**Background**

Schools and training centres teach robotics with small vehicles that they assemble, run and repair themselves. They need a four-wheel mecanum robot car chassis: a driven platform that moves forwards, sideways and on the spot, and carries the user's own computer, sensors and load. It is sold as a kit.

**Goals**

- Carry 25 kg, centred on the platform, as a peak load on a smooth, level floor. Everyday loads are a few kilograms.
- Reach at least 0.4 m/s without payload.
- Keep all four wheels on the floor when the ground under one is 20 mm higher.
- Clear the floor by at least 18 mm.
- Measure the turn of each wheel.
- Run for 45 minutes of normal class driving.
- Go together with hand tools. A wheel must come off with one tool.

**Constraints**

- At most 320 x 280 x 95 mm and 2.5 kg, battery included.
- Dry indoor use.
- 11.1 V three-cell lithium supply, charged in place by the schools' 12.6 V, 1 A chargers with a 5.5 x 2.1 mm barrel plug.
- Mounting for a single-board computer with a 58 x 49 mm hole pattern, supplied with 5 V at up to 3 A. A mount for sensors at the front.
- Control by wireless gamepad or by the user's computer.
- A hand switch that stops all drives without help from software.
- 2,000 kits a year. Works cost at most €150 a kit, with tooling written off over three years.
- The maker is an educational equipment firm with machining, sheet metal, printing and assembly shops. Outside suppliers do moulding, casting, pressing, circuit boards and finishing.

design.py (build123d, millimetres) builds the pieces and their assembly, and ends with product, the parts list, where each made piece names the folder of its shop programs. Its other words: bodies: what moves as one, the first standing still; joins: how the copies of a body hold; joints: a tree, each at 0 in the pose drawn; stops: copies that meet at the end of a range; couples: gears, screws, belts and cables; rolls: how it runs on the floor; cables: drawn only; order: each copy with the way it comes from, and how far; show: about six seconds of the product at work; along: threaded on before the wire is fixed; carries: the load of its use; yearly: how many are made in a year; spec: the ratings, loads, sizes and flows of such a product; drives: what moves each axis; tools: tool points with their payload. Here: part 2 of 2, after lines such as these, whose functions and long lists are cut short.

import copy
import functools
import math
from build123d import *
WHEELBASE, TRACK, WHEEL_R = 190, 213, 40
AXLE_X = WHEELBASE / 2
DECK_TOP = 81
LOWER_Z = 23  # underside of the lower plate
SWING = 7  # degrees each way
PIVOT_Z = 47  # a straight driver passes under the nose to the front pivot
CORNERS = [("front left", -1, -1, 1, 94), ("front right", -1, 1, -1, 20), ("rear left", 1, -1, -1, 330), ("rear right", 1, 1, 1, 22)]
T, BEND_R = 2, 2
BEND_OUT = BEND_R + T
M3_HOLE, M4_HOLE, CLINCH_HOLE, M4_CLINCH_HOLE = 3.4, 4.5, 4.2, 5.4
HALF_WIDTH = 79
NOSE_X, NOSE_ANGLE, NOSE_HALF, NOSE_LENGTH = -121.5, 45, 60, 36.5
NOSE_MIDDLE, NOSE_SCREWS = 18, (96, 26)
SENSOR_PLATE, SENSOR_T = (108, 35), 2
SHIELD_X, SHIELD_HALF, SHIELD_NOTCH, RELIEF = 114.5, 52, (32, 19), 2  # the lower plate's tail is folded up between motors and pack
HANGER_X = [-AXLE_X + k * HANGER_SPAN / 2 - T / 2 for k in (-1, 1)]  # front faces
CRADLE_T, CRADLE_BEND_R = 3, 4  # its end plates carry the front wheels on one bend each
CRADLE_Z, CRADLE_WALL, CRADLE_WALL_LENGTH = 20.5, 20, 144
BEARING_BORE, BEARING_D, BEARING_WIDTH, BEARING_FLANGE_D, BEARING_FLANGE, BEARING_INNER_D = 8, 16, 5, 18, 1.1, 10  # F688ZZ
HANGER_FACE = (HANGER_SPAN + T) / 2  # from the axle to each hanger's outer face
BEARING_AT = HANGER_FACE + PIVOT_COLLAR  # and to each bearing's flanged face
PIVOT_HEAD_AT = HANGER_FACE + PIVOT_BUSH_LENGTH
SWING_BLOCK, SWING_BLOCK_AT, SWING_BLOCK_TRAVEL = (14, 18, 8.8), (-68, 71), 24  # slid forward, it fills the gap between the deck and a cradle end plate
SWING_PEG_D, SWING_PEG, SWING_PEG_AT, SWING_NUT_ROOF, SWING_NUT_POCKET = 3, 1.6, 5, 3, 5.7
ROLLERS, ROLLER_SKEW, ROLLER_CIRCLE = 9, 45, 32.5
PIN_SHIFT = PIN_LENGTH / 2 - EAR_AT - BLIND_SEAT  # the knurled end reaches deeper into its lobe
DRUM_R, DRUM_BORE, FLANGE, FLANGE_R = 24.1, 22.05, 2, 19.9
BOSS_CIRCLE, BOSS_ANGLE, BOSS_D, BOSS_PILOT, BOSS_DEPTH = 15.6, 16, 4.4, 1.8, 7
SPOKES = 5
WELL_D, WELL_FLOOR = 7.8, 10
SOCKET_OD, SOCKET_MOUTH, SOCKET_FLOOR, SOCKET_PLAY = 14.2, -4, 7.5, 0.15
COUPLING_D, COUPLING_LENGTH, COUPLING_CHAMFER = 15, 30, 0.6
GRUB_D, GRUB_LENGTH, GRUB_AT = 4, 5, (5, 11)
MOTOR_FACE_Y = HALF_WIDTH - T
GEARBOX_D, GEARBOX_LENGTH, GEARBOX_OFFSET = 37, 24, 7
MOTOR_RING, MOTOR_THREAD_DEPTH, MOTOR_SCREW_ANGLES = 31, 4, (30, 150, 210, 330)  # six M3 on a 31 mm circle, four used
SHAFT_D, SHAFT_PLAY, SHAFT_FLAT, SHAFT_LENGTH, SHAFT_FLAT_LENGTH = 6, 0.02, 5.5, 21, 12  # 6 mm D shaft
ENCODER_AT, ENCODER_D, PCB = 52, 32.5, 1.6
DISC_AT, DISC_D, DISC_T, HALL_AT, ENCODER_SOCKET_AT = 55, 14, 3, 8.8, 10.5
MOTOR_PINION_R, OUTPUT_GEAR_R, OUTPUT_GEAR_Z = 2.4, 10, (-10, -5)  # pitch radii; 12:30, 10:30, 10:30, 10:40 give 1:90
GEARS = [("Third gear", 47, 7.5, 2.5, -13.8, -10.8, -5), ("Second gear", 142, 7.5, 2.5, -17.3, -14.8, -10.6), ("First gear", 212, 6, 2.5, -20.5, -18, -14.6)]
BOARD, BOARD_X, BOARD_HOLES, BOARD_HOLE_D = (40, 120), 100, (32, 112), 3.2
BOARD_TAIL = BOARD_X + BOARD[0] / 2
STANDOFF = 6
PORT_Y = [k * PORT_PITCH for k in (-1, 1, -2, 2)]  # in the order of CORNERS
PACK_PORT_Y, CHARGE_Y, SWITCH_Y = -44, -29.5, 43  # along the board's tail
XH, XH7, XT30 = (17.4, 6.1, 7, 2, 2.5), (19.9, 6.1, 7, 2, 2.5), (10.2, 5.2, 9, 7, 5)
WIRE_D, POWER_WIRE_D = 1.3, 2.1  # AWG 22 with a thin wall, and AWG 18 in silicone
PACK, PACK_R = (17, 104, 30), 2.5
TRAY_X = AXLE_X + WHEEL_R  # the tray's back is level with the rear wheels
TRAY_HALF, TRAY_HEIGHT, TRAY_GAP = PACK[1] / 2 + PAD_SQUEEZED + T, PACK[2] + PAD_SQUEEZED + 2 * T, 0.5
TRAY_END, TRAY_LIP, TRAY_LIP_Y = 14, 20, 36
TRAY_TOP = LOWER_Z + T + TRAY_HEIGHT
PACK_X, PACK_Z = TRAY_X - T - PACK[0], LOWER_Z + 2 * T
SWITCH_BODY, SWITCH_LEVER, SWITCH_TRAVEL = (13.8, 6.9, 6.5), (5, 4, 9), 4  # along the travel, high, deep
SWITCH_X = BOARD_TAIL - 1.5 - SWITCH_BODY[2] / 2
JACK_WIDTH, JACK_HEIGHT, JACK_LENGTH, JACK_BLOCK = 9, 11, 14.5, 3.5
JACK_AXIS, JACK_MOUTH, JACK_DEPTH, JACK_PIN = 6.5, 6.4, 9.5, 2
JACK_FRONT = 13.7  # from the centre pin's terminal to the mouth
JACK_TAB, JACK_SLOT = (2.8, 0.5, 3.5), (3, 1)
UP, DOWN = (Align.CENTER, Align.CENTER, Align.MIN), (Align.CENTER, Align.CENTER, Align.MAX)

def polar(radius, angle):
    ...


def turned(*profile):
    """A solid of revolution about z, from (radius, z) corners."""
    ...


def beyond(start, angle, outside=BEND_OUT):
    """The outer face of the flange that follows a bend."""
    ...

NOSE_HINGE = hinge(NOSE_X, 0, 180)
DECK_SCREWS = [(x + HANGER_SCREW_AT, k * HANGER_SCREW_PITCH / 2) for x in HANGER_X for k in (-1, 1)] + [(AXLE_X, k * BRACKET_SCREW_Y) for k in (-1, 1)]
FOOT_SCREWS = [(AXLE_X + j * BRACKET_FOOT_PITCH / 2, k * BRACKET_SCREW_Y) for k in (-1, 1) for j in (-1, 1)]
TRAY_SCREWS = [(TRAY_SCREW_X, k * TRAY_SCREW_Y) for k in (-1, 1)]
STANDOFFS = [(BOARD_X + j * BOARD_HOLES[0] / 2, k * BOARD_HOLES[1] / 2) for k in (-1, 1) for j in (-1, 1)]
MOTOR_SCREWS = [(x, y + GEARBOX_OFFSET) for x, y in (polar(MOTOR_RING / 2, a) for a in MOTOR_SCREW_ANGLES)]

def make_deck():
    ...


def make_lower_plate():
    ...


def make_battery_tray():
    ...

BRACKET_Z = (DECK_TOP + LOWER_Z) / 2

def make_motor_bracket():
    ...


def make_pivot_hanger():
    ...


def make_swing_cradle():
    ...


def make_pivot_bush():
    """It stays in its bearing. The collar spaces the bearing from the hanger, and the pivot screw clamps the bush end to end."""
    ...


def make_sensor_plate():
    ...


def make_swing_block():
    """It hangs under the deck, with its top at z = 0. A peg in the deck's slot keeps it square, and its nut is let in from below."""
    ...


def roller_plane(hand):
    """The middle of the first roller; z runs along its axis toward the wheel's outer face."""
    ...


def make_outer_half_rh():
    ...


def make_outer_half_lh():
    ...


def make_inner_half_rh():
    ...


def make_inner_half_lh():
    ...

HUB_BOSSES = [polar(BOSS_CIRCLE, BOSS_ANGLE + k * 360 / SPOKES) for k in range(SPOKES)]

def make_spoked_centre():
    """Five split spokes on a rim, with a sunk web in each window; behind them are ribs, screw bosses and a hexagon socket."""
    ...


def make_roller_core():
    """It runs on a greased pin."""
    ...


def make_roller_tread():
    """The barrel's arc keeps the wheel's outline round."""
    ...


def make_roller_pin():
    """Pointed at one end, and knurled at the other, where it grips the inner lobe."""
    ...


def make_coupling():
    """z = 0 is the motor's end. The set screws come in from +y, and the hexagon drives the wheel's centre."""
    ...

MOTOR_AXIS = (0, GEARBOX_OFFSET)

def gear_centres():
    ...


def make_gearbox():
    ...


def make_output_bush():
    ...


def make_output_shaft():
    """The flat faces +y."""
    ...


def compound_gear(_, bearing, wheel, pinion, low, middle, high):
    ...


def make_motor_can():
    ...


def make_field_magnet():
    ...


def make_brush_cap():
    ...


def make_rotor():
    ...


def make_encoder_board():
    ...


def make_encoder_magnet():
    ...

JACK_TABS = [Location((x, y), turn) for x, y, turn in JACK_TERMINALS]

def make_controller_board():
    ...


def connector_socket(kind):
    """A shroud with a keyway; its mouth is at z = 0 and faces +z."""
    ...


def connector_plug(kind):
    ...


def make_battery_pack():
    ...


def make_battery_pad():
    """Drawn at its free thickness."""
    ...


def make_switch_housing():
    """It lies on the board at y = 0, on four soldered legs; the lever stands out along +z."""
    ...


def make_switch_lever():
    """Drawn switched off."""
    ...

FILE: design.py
def make_charge_socket():
    """It stands on the board at z = 0, and the charger's plug enters from -y."""
    with BuildPart() as body:
        with Locations((0, -JACK_FRONT, 0)):
            Box(JACK_WIDTH, JACK_BLOCK, JACK_HEIGHT, align=(Align.CENTER, Align.MIN, Align.MIN))
            Box(JACK_WIDTH, JACK_LENGTH, JACK_AXIS, align=(Align.CENTER, Align.MIN, Align.MIN))
        with Locations(Location((0, -JACK_FRONT, JACK_AXIS), (-90, 0, 0))):
            Cylinder(JACK_WIDTH / 2 - 0.5, JACK_LENGTH, align=UP)
            Cylinder(JACK_MOUTH / 2, JACK_DEPTH, align=UP, mode=Mode.SUBTRACT)
    return body.part


def make_charge_contacts():
    with BuildPart() as metal:
        with Locations(Location((0, JACK_DEPTH - JACK_FRONT, JACK_AXIS), (90, 0, 0))):
            Cylinder(JACK_PIN / 2, JACK_DEPTH - 1, align=UP)
        fillet(metal.edges().group_by(Axis.Y)[0], 0.6)
        with Locations(*JACK_TABS):
            Box(*JACK_TAB, align=DOWN)
    return metal.part


# ================================================================ standard parts
def key_socket(across, top, depth):
    with BuildPart() as recess:
        with BuildSketch(Plane.XY.offset(top)):
            RegularPolygon(across / 2, 6, major_radius=False)
        extrude(amount=-depth)
    return recess.part


def shank(d, length):
    return [(0, -length), (0.38 * d, -length), (d / 2, 0.12 * d - length), (d / 2, 0)]


def cap_screw(d, length):
    """ISO 4762."""
    head, key = {3: (5.5, 2.5), 4: (7, 3)}[d]
    with BuildPart() as screw:
        add(turned(*shank(d, length), (head / 2, 0), (head / 2, 0.9 * d), (head / 2 - 0.1 * d, d), (0, d)))
        add(key_socket(key, d, 0.55 * d), mode=Mode.SUBTRACT)
    return screw.part


def button_screw(length):
    """ISO 7380 M3."""
    with BuildPart() as screw:
        with BuildSketch(Plane.XZ):
            with BuildLine():
                Polyline((1.3, 1.65), (0, 1.65), *shank(3, length), (2.85, 0), (2.85, 0.3))
                RadiusArc((2.85, 0.3), (1.3, 1.65), -3)
            make_face()
        revolve(axis=Axis.Z)
        add(key_socket(2, 1.65, 1.1), mode=Mode.SUBTRACT)
    return screw.part


def make_tapping_screw():
    with BuildPart() as screw:
        add(turned((0, -9.5), (0.2, -9.5), (1.1, -7.7), (1.1, 0), (2.1, 0), (2.1, 1.1), (1.4, 1.8), (0, 1.8)))
        with Locations((0, 0, 1.8)), PolarLocations(0, 2, 0, 180):
            Box(2.2, 0.5, 1, align=DOWN, mode=Mode.SUBTRACT)
    return screw.part


def make_set_screw():
    with BuildPart() as screw:
        add(turned(*shank(GRUB_D, GRUB_LENGTH), (0, 0)))
        add(key_socket(2, 0, 2), mode=Mode.SUBTRACT)
    return screw.part


def hex_nut(d, across, height):
    """ISO 4032."""
    r = across / 2
    with BuildPart() as nut:
        add(key_socket(across, height, height))
        add(turned((d / 2, 0), (r, 0), (r + 1, 0.8), (r + 1, height - 0.8), (r, height), (d / 2, height)), mode=Mode.INTERSECT)
    return nut.part


def ring(bore, outside, height):
    return turned((bore / 2, 0), (outside / 2, 0), (outside / 2, height), (bore / 2, height))


def clinch_nut(d):
    hole, body, height = {3: (CLINCH_HOLE, 6.3, 1.5), 4: (M4_CLINCH_HOLE, 7.9, 2)}[d]
    return turned((d / 2, -0.9), (hole / 2, -0.9), (hole / 2, 0), (body / 2, 0), (body / 2, height), (d / 2, height))


def make_bearing_outer_ring():
    """The flange stands on z = 0. Balls and shields are drawn as part of this ring"""
    r, flange, shield, lip = BEARING_D / 2, BEARING_FLANGE_D / 2, BEARING_D / 2 - 1, BEARING_INNER_D / 2 + 0.05
    return turned((lip, 0.3), (shield, 0.3), (shield, 0), (flange, 0), (flange, BEARING_FLANGE), (r, BEARING_FLANGE), (r, BEARING_WIDTH),
                  (shield, BEARING_WIDTH), (shield, BEARING_WIDTH - 0.3), (lip, BEARING_WIDTH - 0.3))


# ================================================================ places
def facing(origin, way, x=None):
    """A place whose z points that way."""
    return Plane(origin, x_dir=x, z_dir=way).location


def outward(end, side, y, z=WHEEL_R):
    """On an axle, y from the middle: z points outboard and y up."""
    return facing((end * AXLE_X, side * y, z), (0, side, 0), (-side, 0, 0))


FLIP = Rot(180, 0, 0)
DECK = Pos(0, 0, DECK_TOP) * FLIP
SWING_BLOCKS = [Pos(SWING_BLOCK_AT[0], k * SWING_BLOCK_AT[1], DECK_TOP - T) for k in (-1, 1)]  # slid back, which leaves the axle free
NOSE = DECK * beyond(NOSE_HINGE, NOSE_ANGLE).location * Pos(0, NOSE_MIDDLE, 0)
NOSE_SPOTS = [NOSE * Pos(j * NOSE_SCREWS[0] / 2, k * NOSE_SCREWS[1] / 2) for j in (-1, 1) for k in (-1, 1)]
PIVOTS = [facing((-AXLE_X, 0, PIVOT_Z), (k, 0, 0), (0, 1, 0)) for k in (-1, 1)]  # z points out of the cradle
MOTORS = [outward(end, side, MOTOR_FACE_Y) for _, end, side, _, _ in CORNERS]
CANS = [motor * Pos(*MOTOR_AXIS) for motor in MOTORS]
WHEELS = [outward(end, side, TRACK / 2) * Rot(0, 0, turn) for _, end, side, _, turn in CORNERS]
HANDS = [corner[3] for corner in CORNERS]
HUBS = [wheel * Rot(0, 0, -BOSS_ANGLE) for wheel in WHEELS]
SHAFTS = [hub * Pos(0, 0, MOTOR_FACE_Y - TRACK / 2) for hub in HUBS]
COUPLINGS = [hub * Pos(0, 0, SOCKET_FLOOR - COUPLING_LENGTH) for hub in HUBS]
GRUBS = [coupling * facing((0, SHAFT_FLAT - SHAFT_D / 2 + GRUB_LENGTH, z), (0, 1, 0)) for coupling in COUPLINGS for z in GRUB_AT]
ROLLER_PLACES = [wheel * Rot(0, 0, k * 360 / ROLLERS) * roller_plane(hand).location for wheel, hand in zip(WHEELS, HANDS) for k in range(ROLLERS)]
BOARD_Z = DECK_TOP - STANDOFF
BOARD_FACE = BOARD_Z - PCB  # the parts hang from it
ENCODER_PORTS = [can * Pos(0, ENCODER_SOCKET_AT, -ENCODER_AT - PCB - XH[2]) * Rot(0, 180, 0) for can in CANS]
PAYLOAD_PORT, *MOTOR_PORTS = [facing((BOARD_X - BOARD[0] / 2, y, BOARD_FACE - XH[1] / 2), (-1, 0, 0), (0, 1, 0)) for y in (0, *PORT_Y)]
PACK_PORT = facing((BOARD_TAIL, PACK_PORT_Y, BOARD_FACE - XT30[1] / 2), (1, 0, 0), (0, -1, 0))
JACK = facing((BOARD_TAIL - JACK_FRONT, CHARGE_Y, BOARD_FACE), (0, 0, -1), (0, -1, 0))
SWITCH = facing((SWITCH_X, SWITCH_Y, BOARD_FACE), (1, 0, 0), (0, -1, 0))  # between deck and tray, which guard it

if __name__ == "__main__":
    hanger, bracket, centre, coupling = make_pivot_hanger(), make_motor_bracket(), make_spoked_centre(), make_coupling()
    outer, inner = {1: make_outer_half_rh(), -1: make_outer_half_lh()}, {1: make_inner_half_rh(), -1: make_inner_half_lh()}
    core, tread, pin = make_roller_core(), make_roller_tread(), make_roller_pin()
    gearbox, bush, shaft, can, magnet = make_gearbox(), make_output_bush(), make_output_shaft(), make_motor_can(), make_field_magnet()
    cap, rotor, encoder, disc = make_brush_cap(), make_rotor(), make_encoder_board(), make_encoder_magnet()
    third, second, first = (Pos(at) * compound_gear(*gear) for at, gear in zip(gear_centres(), GEARS))
    m3x5, m3x6, m3x8, button, tapping, grub = cap_screw(3, 5), cap_screw(3, 6), cap_screw(3, 8), button_screw(6), make_tapping_screw(), make_set_screw()
    nut, m3_clinch, m4_clinch, standoff = hex_nut(3, 5.5, 2.4), clinch_nut(3), clinch_nut(4), ring(3, CLINCH_HOLE, STANDOFF)
    outer_ring, inner_ring, pivot_bush = make_bearing_outer_ring(), ring(BEARING_BORE, BEARING_INNER_D, BEARING_WIDTH), make_pivot_bush()
    xh_socket, xh_plug, pad, swing_block = connector_socket(XH), connector_plug(XH), make_battery_pad(), make_swing_block()
    assembly = Compound(children=[
        DECK * make_deck(),  # Deck-1
        Pos(0, 0, LOWER_Z) * make_lower_plate(),  # Lower plate-1
        *[outward(1, side, HALF_WIDTH, BRACKET_Z) * Rot(0, 180, 0) * bracket for side in (-1, 1)],  # Motor bracket
        *[facing((x, 0, DECK_TOP - T - BEND_OUT), (1, 0, 0), (0, -1, 0)) * hanger for x in HANGER_X],  # Pivot hanger
        Pos(-AXLE_X, 0, CRADLE_Z) * make_swing_cradle(),  # Swing cradle-1
        NOSE * Pos(0, 0, T) * make_sensor_plate(),  # Sensor plate-1
        *[spot * swing_block for spot in SWING_BLOCKS],  # Swing block
        *[spot * Pos(0, 0, T) * m3x8 for spot in SWING_BLOCKS],  # Block screw
        *[spot * Pos(0, 0, -SWING_NUT_ROOF) * FLIP * nut for spot in SWING_BLOCKS],  # Block nut
        *[spot * FLIP * m3x8 for spot in NOSE_SPOTS],  # Nose screw
        *[spot * Pos(0, 0, T + SENSOR_T) * nut for spot in NOSE_SPOTS],  # Nose nut
        *[Pos(x, y, DECK_TOP) * m3x6 for x, y in DECK_SCREWS],  # Deck screw
        *[Pos(x, y, LOWER_Z) * FLIP * button for x, y in FOOT_SCREWS],  # Foot screw
        *[Pos(x, y, DECK_TOP - 2 * T) * FLIP * m3_clinch for x, y in DECK_SCREWS],  # Clinch nut
        *[Pos(x, y, LOWER_Z + 2 * T) * m3_clinch for x, y in FOOT_SCREWS + TRAY_SCREWS],  # Clinch nut
        *[pivot * Pos(0, 0, BEARING_AT) * outer_ring for pivot in PIVOTS],  # Pivot bearing outer ring
        *[pivot * Pos(0, 0, BEARING_AT) * inner_ring for pivot in PIVOTS],  # Pivot bearing inner ring
        *[pivot * Pos(0, 0, HANGER_FACE) * pivot_bush for pivot in PIVOTS],  # Pivot bush
        PIVOTS[0] * Pos(0, 0, PIVOT_HEAD_AT) * cap_screw(4, 12),  # Front pivot screw-1
        PIVOTS[1] * Pos(0, 0, PIVOT_HEAD_AT + T) * cap_screw(4, 14),  # Rear pivot screw-1
        *[pivot * Pos(0, 0, HANGER_FACE - T) * FLIP * m4_clinch for pivot in PIVOTS],  # Pivot nut
        *[motor * gearbox for motor in MOTORS],  # Gearbox
        *[motor * bush for motor in MOTORS],  # Output bush
        *[place * shaft for place in SHAFTS],  # Output shaft
        *[motor * third for motor in MOTORS],  # Third gear
        *[motor * second for motor in MOTORS],  # Second gear
        *[motor * first for motor in MOTORS],  # First gear
        *[place * can for place in CANS],  # Motor can
        *[place * Rot(0, 0, turn) * magnet for place in CANS for turn in (25, 205)],  # Field magnet
        *[place * cap for place in CANS],  # Brush cap
        *[place * rotor for place in CANS],  # Rotor
        *[place * encoder for place in CANS],  # Encoder board
        *[place * disc for place in CANS],  # Encoder magnet
        *[port * xh_socket for port in ENCODER_PORTS],  # Encoder socket
        *[port * xh_plug for port in ENCODER_PORTS],  # Encoder plug
        *[motor * Pos(x, y, CRADLE_T) * m3x6 for motor in MOTORS[:2] for x, y in MOTOR_SCREWS],  # Front motor screw
        *[motor * Pos(x, y, T) * m3x5 for motor in MOTORS[2:] for x, y in MOTOR_SCREWS],  # Rear motor screw
        *[place * coupling for place in COUPLINGS],  # Coupling
        *[place * grub for place in GRUBS],  # Set screw
        *[wheel * outer[1] for wheel, hand in zip(WHEELS, HANDS) if hand > 0],  # Outer half RH
        *[wheel * outer[-1] for wheel, hand in zip(WHEELS, HANDS) if hand < 0],  # Outer half LH
        *[wheel * FLIP * inner[1] for wheel, hand in zip(WHEELS, HANDS) if hand > 0],  # Inner half RH
        *[wheel * FLIP * inner[-1] for wheel, hand in zip(WHEELS, HANDS) if hand < 0],  # Inner half LH
        *[hub * centre for hub in HUBS],  # Spoked centre
        *[hub * Pos(x, y, -FLANGE) * FLIP * tapping for hub in HUBS for x, y in HUB_BOSSES],  # Rim screw
        *[place * core for place in ROLLER_PLACES],  # Roller core
        *[place * tread for place in ROLLER_PLACES],  # Roller tread
        *[place * FLIP * Pos(0, 0, PIN_SHIFT) * pin for place in ROLLER_PLACES],  # Roller pin
        *[hub * Pos(0, 0, WELL_FLOOR) * m3x8 for hub in HUBS],  # Wheel screw
        Pos(BOARD_X, 0, BOARD_Z) * FLIP * make_controller_board(),  # Controller board-1
        *[Pos(x, y, DECK_TOP) * FLIP * standoff for x, y in STANDOFFS],  # Board standoff
        *[Pos(x, y, BOARD_FACE) * FLIP * button for x, y in STANDOFFS],  # Board screw
        *[port * xh_socket for port in MOTOR_PORTS],  # Motor socket
        *[port * xh_plug for port in MOTOR_PORTS],  # Motor plug
        PACK_PORT * connector_socket(XT30),  # Battery socket-1
        PACK_PORT * connector_plug(XT30),  # Battery plug-1
        PAYLOAD_PORT * connector_socket(XH7),  # Payload socket-1
        JACK * make_charge_socket(),  # Charge socket-1
        JACK * make_charge_contacts(),  # Charge contacts-1
        SWITCH * make_switch_housing(),  # Switch housing-1
        SWITCH * make_switch_lever(),  # Switch lever-1
        Pos(PACK_X, 0, PACK_Z) * make_battery_pack(),  # Battery pack-1
        *[Pos(SHIELD_X, k * TRAY_LIP_Y, PACK_Z + PACK[2] / 2) * pad for k in (-1, 1)],  # Battery pad
        *[Pos(PACK_X + PACK[0] / 2, k * TRAY_LIP_Y, TRAY_TOP - T) * Rot(0, 90, 0) * pad for k in (-1, 1)],  # Battery pad
        *[Pos(PACK_X + PACK[0] / 2, k * (TRAY_HALF - T), PACK_Z + BEND_R + TRAY_END / 2) * Rot(0, 0, -k * 90) * pad for k in (-1, 1)],  # Battery pad
        facing((TRAY_X, 0, TRAY_TOP - TRAY_HEIGHT / 2), (-1, 0, 0), (0, -1, 0)) * make_battery_tray(),  # Battery tray-1
        *[Pos(x, y, LOWER_Z) * FLIP * button for x, y in TRAY_SCREWS],  # Tray screw
    ])


# ================================================================ the product
def named(piece, *numbers):
    return [f"{piece}-{n}" for n in numbers]


def share(piece, corner, each=1):
    """The copies of a piece that belong to one corner."""
    return named(piece, *range(corner * each + 1, (corner + 1) * each + 1))


def half_of(which, corner):
    return f"{which} half {'RH' if HANDS[corner] > 0 else 'LH'}-{HANDS[:corner + 1].count(HANDS[corner])}"


def point(place, *at):
    return [round(v, 4) for v in (place * Pos(*(at or (0, 0, 0)))).position]


def way(place, *along):
    return [round(v, 6) for v in (place * Pos(*(along or (0, 0, 1)))).position - place.position]


def put(copies, come_from=None, travel=30):
    step = {"put": [copies] if isinstance(copies, str) else copies}
    return step | {"from": list(come_from), "travel": travel} if come_from else step


ABOVE, BELOW, AHEAD, BEHIND = (0, 0, 1), (0, 0, -1), (-1, 0, 0), (1, 0, 0)
CARRIERS = ["swing axle" if end < 0 else "frame" for _, end, *_ in CORNERS]
GEAR_NAMES = [gear[0] for gear in GEARS]


def motor_case(i):
    return [c for piece in ("Gearbox", "Output bush", "Motor can", "Brush cap", "Encoder board", "Encoder socket") for c in share(piece, i)] + share("Field magnet", i, 2)


def motor_screws(i):
    return share("Front motor screw" if i < 2 else "Rear motor screw", i % 2, len(MOTOR_SCREWS))


def motor_unit(i):
    return motor_case(i) + [c for piece in ("Output shaft", *GEAR_NAMES, "Rotor", "Encoder magnet") for c in share(piece, i)]


def mechanism():
    """Bodies, joints and gear stages, from the frame out."""
    bodies = {"frame": [], "swing axle": ["Swing cradle-1", *named("Pivot bearing outer ring", 1, 2)], "switch": ["Switch lever-1"]}
    joints = [{"name": "swing", "type": "hinge", "on": "frame", "moves": "swing axle", "at": [-AXLE_X, 0, PIVOT_Z], "axis": [1, 0, 0], "range": [-SWING, SWING], "holds_by": "load", "lifted": True}]
    joints.append({"name": "switch", "type": "slide", "on": "frame", "moves": "switch", "at": point(SWITCH, 0, SWITCH_BODY[1] / 2, 0), "axis": way(SWITCH, 1, 0, 0),
                   "range": [0, SWITCH_TRAVEL], "holds_by": ["Switch lever-1", "Switch housing-1"]})
    couples = []
    for i, (corner, end, *_) in enumerate(CORNERS):
        def axle(name, copies, at):
            bodies[name] = copies
            joints.append({"name": name, "type": "hinge", "on": CARRIERS[i], "moves": name, "at": at, "axis": [0, 1, 0]})

        bodies[CARRIERS[i]] += motor_case(i) + motor_screws(i) + share("Encoder plug", i)
        wheel = f"{corner} wheel"
        axle(wheel, [half_of("Outer", i), half_of("Inner", i), *share("Rim screw", i, SPOKES), *share("Roller pin", i, ROLLERS), *share("Set screw", i, 2),
                     *(f"{piece}-{i + 1}" for piece in ("Output shaft", "Coupling", "Spoked centre", "Wheel screw"))], point(WHEELS[i]))
        stages = [(name, at, pinion, radius) for (name, _, radius, pinion, *_), at in zip(GEARS, gear_centres())] + [("Rotor", MOTOR_AXIS, MOTOR_PINION_R, 0)]
        drive, mate, driven = wheel, f"Output shaft-{i + 1}", OUTPUT_GEAR_R
        for piece, at, pinion, radius in stages:
            name = f"{corner} {piece.lower()}"
            axle(name, share(piece, i) + (share("Encoder magnet", i) if piece == "Rotor" else []), point(MOTORS[i], *at))
            couples.append({"follows": name, "drive": drive, "ratio": -driven / pinion, "between": [f"{piece}-{i + 1}", mate], "unit": True})
            drive, mate, driven = name, f"{piece}-{i + 1}", radius
        for k in range(ROLLERS):
            n, name = i * ROLLERS + k, f"{corner} roller {k + 1}"
            bodies[name] = named("Roller core", n + 1) + named("Roller tread", n + 1)
            joints.append({"name": name, "type": "hinge", "on": wheel, "moves": name, "at": point(ROLLER_PLACES[n]), "axis": way(ROLLER_PLACES[n])})
    return bodies, joints, couples


def joins():
    carriers = named("Pivot hanger", 1, 1, 2, 2) + named("Motor bracket", 1, 2, 1, 1, 2, 2) + named("Battery tray", 1, 1)
    # Nuts and standoffs are pressed in after anodising, and the sheet flows into their grooves; the grooves are left out
    found = [[f"Clinch nut-{n}", sheet, "press"] for n, sheet in enumerate(carriers, 1)]
    for n in (1, 2):
        found += [[f"Pivot nut-{n}", f"Pivot hanger-{n}", "press"], [f"Pivot bearing outer ring-{n}", "Swing cradle-1", "press"], [f"Pivot bush-{n}", f"Pivot bearing inner ring-{n}", "press"]]
    found += [[post, "Deck-1", "press"] for post in named("Board standoff", 1, 2, 3, 4)]
    for port, count in (("Encoder", 4), ("Motor", 4), ("Battery", 1)):
        for n in range(1, count + 1):
            found.append([f"{port} plug-{n}", f"{port} socket-{n}", "press"])  # held by its contacts and its detent or latch, and pulled by hand
            found += [[f"{port} socket-{n}", "Controller board-1", "solder"]] if port != "Encoder" else []
    found += [[part, "Controller board-1", "solder"] for part in ("Payload socket-1", "Charge contacts-1", "Switch housing-1")]
    found += [[f"Battery pad-{n}", sheet, "glue"] for n, sheet in enumerate(2 * ["Lower plate-1"] + 4 * ["Battery tray-1"], 1)]
    for n in range(len(ROLLER_PLACES)):
        found.append([f"Roller tread-{n + 1}", f"Roller core-{n + 1}", "overmould"])
        found += [[f"Roller pin-{n + 1}", half_of(which, n // ROLLERS), "press"] for which in ("Inner", "Outer")]
    return found


def wheel_steps(i):
    out, back = way(WHEELS[i]), way(WHEELS[i], 0, 0, -1)
    steps = [put(half_of("Outer", i)), put(half_of("Inner", i), back), put(share("Spoked centre", i), out), put(share("Rim screw", i, SPOKES), back)]
    for n in range(i * ROLLERS, (i + 1) * ROLLERS):
        steps.append(put(f"@roller {n + 1}", way(ROLLER_PLACES[n], 1, 0, 0)))
        steps.append(put(f"Roller pin-{n + 1}", way(ROLLER_PLACES[n], 0, 0, -1), 55))
    return steps


def motor_steps(i):
    """The motor is lowered in behind its plate and pushed out through it."""
    out, inboard = way(MOTORS[i]), way(MOTORS[i], 0, 0, -1)
    path = [[v * (SHAFT_LENGTH + 1) for v in inboard], [0, 0, 60]]
    return [{"put": motor_unit(i), "path": path}, put(motor_screws(i), out)]


def order():
    """The chassis is built up on its deck, which lies on its back; the leads are plugged in while it is open, and the lower plate closes it."""
    nose_in, nose_out = way(NOSE), way(NOSE, 0, 0, -1)
    inward = {1: BEHIND, 2: AHEAD}
    steps = [{"group": f"hanger {n}", "steps": [put(f"Pivot hanger-{n}"), put(share("Clinch nut", n - 1, 2), BELOW, 10), put(f"Pivot nut-{n}", inward[n], 10)]} for n in (1, 2)]
    axle = [put("Swing cradle-1")]
    for n in (1, 2):
        steps.append({"group": f"pivot {n}", "steps": [put([f"Pivot bearing outer ring-{n}", f"Pivot bearing inner ring-{n}"]), put(f"Pivot bush-{n}", inward[n], 10)]})
        axle.append(put(f"@pivot {n}", inward[n], 10))
    axle += motor_steps(0) + motor_steps(1) + [put(f"Encoder plug-{i + 1}", way(ENCODER_PORTS[i]), 8) for i in (0, 1)]
    steps.append({"group": "swing axle", "steps": axle})
    for i in (2, 3):
        nuts = [put(f"Clinch nut-{i + 3}", BELOW, 10), put(share("Clinch nut", i + 1, 2), ABOVE, 10)]
        drive = [put(motor_unit(i), way(MOTORS[i], 0, 0, -1), 40), motor_steps(i)[1], put(f"Encoder plug-{i + 1}", way(ENCODER_PORTS[i]), 10)]
        steps.append({"group": f"{CORNERS[i][0]} drive", "steps": [put(f"Motor bracket-{i - 1}"), *nuts, *drive]})
    sockets = named("Motor socket", 1, 2, 3, 4) + ["Payload socket-1", "Battery socket-1"]
    units = [put(unit, BELOW, 15) for unit in (sockets, ["Charge socket-1", "Charge contacts-1"], ["Switch housing-1", "Switch lever-1"])]
    steps.append({"group": "controller", "steps": [put("Controller board-1"), *units]})
    steps.append({"group": "lower plate", "steps": [put("Lower plate-1"), put(named("Battery pad", 1, 2), BEHIND, 10)]})
    steps.append({"group": "battery", "steps": [put("Battery tray-1"), put(named("Clinch nut", 11, 12), ABOVE, 10), put(named("Battery pad", 3, 4, 5, 6), AHEAD), put("Battery pack-1", AHEAD)]})
    # A tread is moulded over its core and doesn't slide on
    steps += [{"group": f"roller {n}", "steps": [put(f"Roller core-{n}"), put(f"Roller tread-{n}", way(place), 40)]} for n, place in enumerate(ROLLER_PLACES, 1)]
    steps += [{"group": f"{corner[0]} wheel", "steps": wheel_steps(i)} for i, corner in enumerate(CORNERS)]
    steps += [put("Deck-1"), put(named("Board standoff", 1, 2, 3, 4), ABOVE, 10), put("@controller", BELOW), put(named("Board screw", 1, 2, 3, 4), BELOW),
              put("Sensor plate-1", nose_in), put(named("Nose screw", 1, 2, 3, 4), nose_out), put(named("Nose nut", 1, 2, 3, 4), nose_in, 10)]
    steps += [put(named("Swing block", 1, 2), BELOW), put(named("Block screw", 1, 2), ABOVE), put(named("Block nut", 1, 2), BELOW, 10)]
    # The hangers' screws leave them 0.2 mm to float each way, and are tightened last, which sets the hangers to the bushes.
    steps += [put("@hanger 1", BELOW), put("@hanger 2", BELOW), put(named("Deck screw", 1, 2, 3, 4), ABOVE), put("@swing axle", BELOW, 50), put("Front pivot screw-1", AHEAD)]
    steps += [put(f"@{CORNERS[i][0]} drive", BELOW, 60) for i in (2, 3)] + [put(named("Deck screw", 5, 6), ABOVE), put(named("Motor plug", 1, 2, 3, 4), AHEAD, 10)]
    steps += [put("@lower plate", BELOW, 50), put("Rear pivot screw-1", BEHIND), put(named("Foot screw", 1, 2, 3, 4), BELOW)]
    steps += [put("@battery", BEHIND), put(named("Tray screw", 1, 2), BELOW), put("Battery plug-1", BEHIND, 10)]
    for i, corner in enumerate(CORNERS):
        out = way(WHEELS[i])
        steps += [put(share("Coupling", i), out), put(share("Set screw", i, 2), way(GRUBS[2 * i]), 10), put(f"@{corner[0]} wheel", out, 50), put(share("Wheel screw", i), out)]
    return steps


LEAD_COLOURS = ["#b3202a", "black", "#d19a1e", "#1f7a66", "#28407c", "white"]  # motor +, encoder ground, A, B, encoder supply, motor -


def wire_end(port, kind, k, ways=6):
    """Where wire k leaves a plug."""
    return point(port, (k - (ways - 1) / 2) * kind[4], 0, kind[3])


def motor_leads():
    """Six loose leads a motor. The front ones rise past the rear hanger and sag through the middle, which is the slack for the swing;
    the rear ones loop forward. All bunch ahead of the rear axle and rise to the controller."""
    leads = []
    for i, (_, end, side, *_) in enumerate(CORNERS):
        for k, colour in enumerate(LEAD_COLOURS):
            (x, y, z), (px, py, pz) = wire_end(ENCODER_PORTS[i], XH, k), wire_end(MOTOR_PORTS[i], XH, k)
            row = (x - end * AXLE_X) / XH[4] + 2.5  # 0 at the front of the plug, 5 at its rear
            route = [(CARRIERS[i], (x, y, z), (0, -side, 0))]
            if end < 0:
                lane, sag = side * (41 - 1.7 * row), (1, 0.35, 0, 0.08, 0.04, 0.15)[k] * (1 if side < 0 else 0.15)
                route += [(CARRIERS[i], (x, y - side * 6.5, z + 6.5), (0, 0, 1)), (CARRIERS[i], (x, side * 16, 72), (0, side, 0.15)),
                          ("frame", (-74, lane, 75 - 5 * sag), (1, side * 0.2, -0.4 * sag)), ("frame", (-45, lane, 74.5 - 20 * sag), (1, -side * 0.15, -0.12 - 0.43 * sag)),
                          ("frame", (-5, (lane + py) / 2, 65 - 26 * sag - 0.6 * k), (1, -side * 0.35, -0.38 + 0.26 * sag)), ("frame", (33, py, 47 - 3 * sag + 0.9 * k), (1, 0, 0.3 * sag - 0.05)),
                          ("frame", (56, py, 60 + 0.7 * k), (1, 0, 0.8))]
            else:
                lane, low = side * (9.5 - 1.6 * row), 33 + 3 * k
                route += [("frame", (x - 6 - row, lane, z - 0.7 * row), (-1, 0, -0.3)), ("frame", (62, side * (14 + 2 * row), low + 4), (-1, side * 0.4, -0.35)),
                          ("frame", (24 + 2.5 * k, py, low + 9), (0, side * 0.15, 1)), ("frame", (53, py, 61.5 + 0.9 * k), (1, 0, 0.5))]
            route.append(("frame", (px, py, pz), (1, 0, 0)))
            leads.append({"d": WIRE_D, "finish": f"{colour} plastic", "through": [[body, list(at), list(Vector(to).normalized())] for body, at, to in route]})
    return leads


def power_leads():
    """The pack's two leads leave over the tray's left end, and loop up and round to their plug; the loop is the slack for pulling it."""
    leads = []
    for k, colour in enumerate(LEAD_COLOURS[:2]):
        x, y, z = wire_end(PACK_PORT, XT30, 1 - k, 2)
        cell, bend = (PACK_X + PACK[0] / 2 + 2 + 3 * k, -PACK[1] / 2, PACK_Z + PACK[2] - 8 - 3 * k), 3.3 * POWER_WIRE_D
        route = [(cell, (0, -1, 0)), ((cell[0] + 3, cell[1] - 13 - 3 * k, cell[2] + 11 + 3 * k), (0.3, 0, 1)), ((x + bend, y - bend, z + 3 * k), (0, 1, -0.45 * k)), ((x, y, z), (-1, 0, 0))]
        leads.append({"d": POWER_WIRE_D, "finish": f"{colour} plastic", "through": [["frame", list(at), list(Vector(to).normalized())] for at, to in route]})
    return leads


def made(material, finish, piece, **more):
    return {piece: {"folder": piece.lower().replace(" ", "_"), "material": material, "finish": finish, **more}}


def female(d, pitch, start, end):
    return {"male": False, "d": d, "pitch": pitch, "from": list(start), "to": list(end)}


MOTOR = "gear motor JGB37-520, 12 V, 111 rpm, 37 mm spur gearbox 1:90, 0.35 N m (1.5 N m at 3 A stalled), Hall encoder with 3 A XH socket"
BEARING = "flanged ball bearing F688ZZ 8 x 16 x 5"
SLIDE_SWITCH = "right-angle slide switch EG1224, SPDT, 4 mm travel, 15 V 0.5 A"
DC_SOCKET = "DC barrel socket 5.5 x 2.1, for boards, 24 V 2.5 A"
ANODISED, WHITE, STAINLESS = "#2b2b30 anodised", "#ececea plastic", "stainless steel"
GEARBOX_THREADS = [female(3, 0.5, (x, y + GEARBOX_OFFSET, 0), (x, y + GEARBOX_OFFSET, -MOTOR_THREAD_DEPTH)) for x, y in (polar(MOTOR_RING / 2, 30 + 60 * k) for k in range(6))]
BODIES, JOINTS, COUPLES = mechanism()
PAYLOAD_KG = 25

product = {
    "name": "Mecanum wheel robot car chassis",
    "yearly": 2000,
    "pieces": {
        **made("aluminium 5052-H32", ANODISED, "Deck"),
        **made("aluminium 5052-H32", ANODISED, "Lower plate"),
        **made("aluminium 5052-H32", ANODISED, "Motor bracket"),
        **made("aluminium 5052-H32", ANODISED, "Pivot hanger"),
        **made("aluminium 5052-H32", ANODISED, "Swing cradle"),
        **made("aluminium 5052-H32", ANODISED, "Battery tray"),
        **made("brass C360", "brass", "Pivot bush"),
        **made("acrylic", "clear", "Sensor plate"),
        **made("ABS", "black plastic", "Swing block"),
        **made("PA6", WHITE, "Outer half RH"),
        **made("PA6", WHITE, "Outer half LH"),
        **made("PA6", WHITE, "Inner half RH"),
        **made("PA6", WHITE, "Inner half LH"),
        **made("ABS", "#d5d8de plastic", "Spoked centre"),
        **made("acetal (POM)", WHITE, "Roller core"),
        **made("TPU", "#303034 plastic", "Roller tread"),
        **made("stainless steel 304", STAINLESS, "Roller pin"),
        **made("brass C360", "brass", "Coupling"),
        **made("FR4", "black plastic", "Controller board"),
        "Gearbox": {"bought": MOTOR, "material": "zinc", "finish": "zinc steel", "grams": 54, "threads": GEARBOX_THREADS},
        "Output bush": {"bought": MOTOR, "material": "sintered bronze", "finish": "bronze", "grams": 1.5},
        "Output shaft": {"bought": MOTOR, "material": "steel", "finish": "steel", "grams": 19},
        "Third gear": {"bought": MOTOR, "material": "steel", "finish": "blackened steel", "grams": 5},
        "Second gear": {"bought": MOTOR, "material": "steel", "finish": "blackened steel", "grams": 4},
        "First gear": {"bought": MOTOR, "material": "brass", "finish": "brass", "grams": 3},
        "Motor can": {"bought": MOTOR, "material": "steel", "finish": "zinc steel", "grams": 24},
        "Field magnet": {"bought": MOTOR, "material": "ferrite", "finish": "dark grey paint", "grams": 7},
        "Brush cap": {"bought": MOTOR, "material": "PA6-GF30", "finish": "black plastic", "grams": 5},
        "Rotor": {"bought": MOTOR, "material": "steel", "finish": "copper", "grams": 32},
        "Encoder board": {"bought": MOTOR, "material": "FR4", "finish": "black plastic", "grams": 2.5},
        "Encoder magnet": {"bought": MOTOR, "material": "ferrite", "finish": "black plastic", "grams": 1.7},
        "Encoder socket": {"bought": MOTOR, "material": "PA6", "finish": WHITE, "grams": 0.9},
        "Encoder plug": {"bought": "JST XHP-6 plug, 3 A", "material": "PA6", "finish": WHITE, "grams": 0.7},
        "Motor socket": {"bought": "JST S6B-XH-A socket, 3 A", "material": "PA6", "finish": "black plastic", "grams": 0.9},
        "Motor plug": {"bought": "JST XHP-6 plug, 3 A", "material": "PA6", "finish": "black plastic", "grams": 0.7},
        "Battery socket": {"bought": "XT30PW-M socket, 15 A", "material": "PA6", "finish": "yellow plastic", "grams": 1.2},
        "Battery plug": {"bought": "XT30U-F plug, 15 A", "material": "PA6", "finish": "yellow plastic", "grams": 1.2},
        "Payload socket": {"bought": "JST S7B-XH-A socket, 3 A", "material": "PA6", "finish": "black plastic", "grams": 1},
        "Charge socket": {"bought": DC_SOCKET, "material": "pbt", "finish": "black plastic", "grams": 1.2},
        "Charge contacts": {"bought": DC_SOCKET, "material": "brass, nickel-plated", "finish": "nickel", "grams": 0.4},
        "Switch housing": {"bought": SLIDE_SWITCH, "material": "zinc steel", "finish": "zinc steel", "grams": 1.5},
        "Switch lever": {"bought": SLIDE_SWITCH, "material": "pom", "finish": "black plastic", "grams": 0.3},
        "Battery pack": {"bought": "lithium battery pack 3S, 11.1 V, 1.5 Ah, 15 A, with a protection board that balances the cells and reads their thermistor",
                         "material": "PVC", "finish": "#23365e plastic", "grams": 120},
        "Battery pad": {"bought": "self-adhesive foam pad 12 x 10 x 2", "material": "foam", "finish": "black foam", "grams": 0.03},
        "Pivot bearing outer ring": {"bought": BEARING, "material": "steel", "finish": "steel", "grams": 3.5},
        "Pivot bearing inner ring": {"bought": BEARING, "material": "steel", "finish": "steel", "grams": 1.1},
        "Front pivot screw": {"bought": "ISO4762 M4x12 with nylon patch", "finish": STAINLESS},
        "Rear pivot screw": {"bought": "ISO4762 M4x14 with nylon patch", "finish": STAINLESS},
        "Pivot nut": {"bought": "CLINCH M4"},
        "Nose screw": {"bought": "ISO4762 M3x8 with nylon patch", "finish": STAINLESS},
        "Nose nut": {"bought": "ISO4032 M3", "finish": STAINLESS},
        "Block screw": {"bought": "ISO4762 M3x8 with nylon patch", "finish": STAINLESS},
        "Block nut": {"bought": "ISO4032 M3", "finish": STAINLESS},
        "Deck screw": {"bought": "ISO4762 M3x6 with nylon patch", "finish": STAINLESS},
        "Foot screw": {"bought": "ISO7380 M3x6 with nylon patch", "finish": "blackened steel"},
        "Tray screw": {"bought": "ISO7380 M3x6 with nylon patch", "finish": "blackened steel"},
        "Board screw": {"bought": "ISO7380 M3x6 with nylon patch", "finish": "blackened steel"},
        "Front motor screw": {"bought": "ISO4762 M3x6 with nylon patch", "finish": STAINLESS},
        "Rear motor screw": {"bought": "ISO4762 M3x5 with nylon patch", "finish": STAINLESS},
        "Wheel screw": {"bought": "ISO4762 M3x8 with nylon patch", "finish": STAINLESS},
        "Rim screw": {"bought": "TAPPING 2.2x9.5"},
        "Set screw": {"bought": "ISO4026 M4x5 with nylon patch", "finish": "blackened steel"},
        "Clinch nut": {"bought": "CLINCH M3"},
        "Board standoff": {"bought": "STANDOFF M3x6"},
    },
    "bodies": BODIES,
    "joins": joins(),
    "joints": JOINTS,
    "couples": COUPLES,
    "stops": [{"joint": "swing", "at": at, "between": ["Swing cradle-1", "Deck-1"]} for at in (-SWING, SWING)],
    "drives": [{"joint": f"{corner[0]} wheel", "by": [f"Motor can-{i + 1}", f"Rotor-{i + 1}"], "rated": 0.35, "peak": 1.5, "speed": 666, "brake": False} for i, corner in enumerate(CORNERS)],
    "tools": [{"on": "Deck-1", "at": [0, 0, DECK_TOP], "payload_kg": PAYLOAD_KG}],
    "rolls": {"along": [-1, 0, 0], "wheels": [[f"{corner[0]} wheel", *share("Roller tread", i, ROLLERS)] for i, corner in enumerate(CORNERS)]},
    "carries": [{"on": ["Deck-1"], "newtons": round(9.81 * PAYLOAD_KG)}],

    # 11.1 V rail (12.6 V charged, 15 A): pack > battery plug > 15 A fuse F1 > main transistor Q1 > four motor bridges (12 A with all four stalled) and the step-down chip (2 A at most).
    # Stop: the slide switch SW1 works Q1's gate directly, without the processor, and cuts all drives.
    # Charging: a 12.6 V 1 A charger > charge socket J8 at the tail > 2 A fuse F2 > diode D3 > F1 > pack, which stays plugged in.
    # 5 V rail (4 A): LMR33640 step-down from the 11.1 V rail; it feeds the payload (3 A), the 3.3 V regulator and the service header.
    # 3.3 V rail (0.8 A): AMS1117; it feeds the ESP32 module, which also takes the gamepad by radio, and the four encoders.
    # Motors: gate drivers U1 to U4 (MIC4427), each with a bridge of two P and two N transistors > sockets J1 to J4 > red and white leads > front left, front right, rear left, rear right.
    # Resistors and diodes at the gates give each bridge its dead time. With both inputs low, as in a reset, it brakes by shorting its motor.
    # A stalled motor draws the plugs' 3 A through its 3.7 ohm, and a resettable fuse (1.1 A held) cuts off one that stays stalled.
    # Encoders: blue (3.3 V) and black (ground) leads of the same sockets; yellow (A) and green (B) go to eight inputs of the ESP32.
    # J6 gives the user's computer or sensors 5 V, the serial line and I2C, by a lead through the deck's slot; J7 is the programming header. Both are open as sold.
    "cables": motor_leads() + power_leads(),
    "order": order(),
    "show": [{"move": {"switch": SWITCH_TRAVEL}, "seconds": 0.3}, {"move": {"roll": 250}, "seconds": 1.7}, {"move": {"swing": SWING}, "seconds": 0.6}, {"move": {"swing": -SWING}, "seconds": 1.1},
             {"move": {"swing": 0}, "seconds": 0.6}, {"move": {"roll": 0}, "seconds": 1.7}],
    "spec": {"size": [285, 250, 84], "grams": 2100, "volts": 11.1},
}
